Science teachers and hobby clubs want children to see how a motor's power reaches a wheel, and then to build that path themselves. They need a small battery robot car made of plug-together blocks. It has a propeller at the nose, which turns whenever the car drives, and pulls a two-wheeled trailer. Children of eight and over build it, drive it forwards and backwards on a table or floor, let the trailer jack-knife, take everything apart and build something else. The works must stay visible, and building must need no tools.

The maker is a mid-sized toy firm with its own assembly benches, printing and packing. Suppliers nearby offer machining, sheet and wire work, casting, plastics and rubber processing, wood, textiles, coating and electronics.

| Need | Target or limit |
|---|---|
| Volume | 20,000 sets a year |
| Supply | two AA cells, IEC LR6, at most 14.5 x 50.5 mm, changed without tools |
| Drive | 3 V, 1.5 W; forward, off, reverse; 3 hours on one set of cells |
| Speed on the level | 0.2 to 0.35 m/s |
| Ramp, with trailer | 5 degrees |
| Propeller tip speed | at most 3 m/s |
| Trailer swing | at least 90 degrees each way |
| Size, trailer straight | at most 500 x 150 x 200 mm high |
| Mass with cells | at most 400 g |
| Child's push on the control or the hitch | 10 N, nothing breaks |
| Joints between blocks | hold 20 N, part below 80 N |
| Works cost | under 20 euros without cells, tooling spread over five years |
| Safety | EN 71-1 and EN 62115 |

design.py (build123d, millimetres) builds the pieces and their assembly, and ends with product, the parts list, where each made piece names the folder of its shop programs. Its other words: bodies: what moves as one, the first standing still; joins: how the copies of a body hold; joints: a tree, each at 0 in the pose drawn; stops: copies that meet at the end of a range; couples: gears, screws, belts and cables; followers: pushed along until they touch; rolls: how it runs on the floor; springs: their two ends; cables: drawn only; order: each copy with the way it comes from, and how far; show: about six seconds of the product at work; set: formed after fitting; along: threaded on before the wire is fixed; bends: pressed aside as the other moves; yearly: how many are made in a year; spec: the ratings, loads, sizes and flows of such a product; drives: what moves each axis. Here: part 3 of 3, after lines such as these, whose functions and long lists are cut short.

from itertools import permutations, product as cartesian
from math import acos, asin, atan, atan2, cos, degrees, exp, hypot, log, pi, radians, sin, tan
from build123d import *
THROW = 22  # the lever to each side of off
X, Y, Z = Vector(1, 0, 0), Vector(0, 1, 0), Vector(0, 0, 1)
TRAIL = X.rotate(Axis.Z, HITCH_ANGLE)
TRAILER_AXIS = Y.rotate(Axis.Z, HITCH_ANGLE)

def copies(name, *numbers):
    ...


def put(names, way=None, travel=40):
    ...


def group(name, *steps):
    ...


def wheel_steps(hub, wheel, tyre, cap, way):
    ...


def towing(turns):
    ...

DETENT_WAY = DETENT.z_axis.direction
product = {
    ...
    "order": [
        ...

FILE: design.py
        group("trailer", put("Gear bowl-2"), put("@trailer shaft", -TRAILER_AXIS, 70), put("Cream coupling-8", TRAILER_AXIS, 15), put("Gear lid-2", TRAIL),
              *[step for k, way in ((1, -TRAILER_AXIS), (2, TRAILER_AXIS))
                for step in wheel_steps(f"@coupler {k + 1}", f"Large wheel-{k}", f"Large tyre-{k}", f"Cap-{k + 5}", way)]),
        group("swivel", put("Swivel half-1"), put("Swivel half-2", Z, 10), put("Rivet-1", Z, 25)),
        group("minus contact", put("Cell plate-1"), put("Cell spring-1", X, 10)),
        group("plus contact", put("Cell plate-2"), put("Fuse-1", X, 10), put("Battery socket-2", X, 10)),
        group("battery tube", put("Battery trough-1"), put(["@minus contact", "Battery socket-1"], Z, 20), put("@plus contact", Z, 20),
              put("Cell-1", Z, 20), put("Cell-2", Z, 20), put("Battery lid-1", Z, 25)),
        group("lever", put("Switch lever-1"), put(copies("Wiper", 1, 2), -X, 10)),
        group("plunger", put("Detent plunger-1"), put("Detent spring-1", -DETENT_WAY, 15)),
        group("switch box", put("Switch case-1"), put(copies("Switch socket", 1, 2, 3, 4), -X, 15), put("@lever", X, 20), put("@plunger", X, 15),
              put("Switch lid-1", X, 15), put(copies("Screw", 1, 2), -X, 20)),
        put("@motor capsule"), put("Connector-2", -X, 20), put("@reduction capsule", -X, 20), put("Straight bar-1", -Y, 15), put("Straight bar-2", Y, 15),
        put("Connector-1", -X, 20), put("@crown capsule", -X, 20), put("Connector-3", -Z, 20), put("@front unit", -Z, 20),
        put("@coupler 1", -X, 20), put("Propeller-1", -X, 20), put("Cap-5", -X, 15),
        put("Diagonal bar-1", -Z, 20), put("@rear unit", -Z, 20), put("@swivel", Z, 20), put("Diagonal bar-2", Z, 20),
        {"put": ["@trailer"], "path": [-Z * 12, TRAILER_AXIS * 8, -Z * 70]},
        put(copies("Connector", 4, 5, 6), Z, 20), put("@battery tube", Z, 20), put("@switch box", Z, 20),
        put(copies("Plug", 1, 2, 3, 4), -X, 10), put(copies("Plug", 5, 6, 8), Y, 10), put("Plug-7", X, 10),
    ],
    "show": [
        {"move": {"switch": 2 * THROW}, "seconds": 0.6},
        *[towing(turns) for turns in (1, 2, 3)],
        {"move": {"switch": 0}, "seconds": 0.6},
        *[towing(turns) for turns in (2, 1, 0)],
        {"move": {"switch": THROW}, "seconds": 0.4},
    ],
    "spec": {"grams": 330,
             "volts": 3, "watts": 1.5, "run_hours": 3, "use": "toy",
             "loads": [{"joint": "switch", "newtons": 10}, {"joint": "hitch", "newtons": 10}]},  # a child's push
}
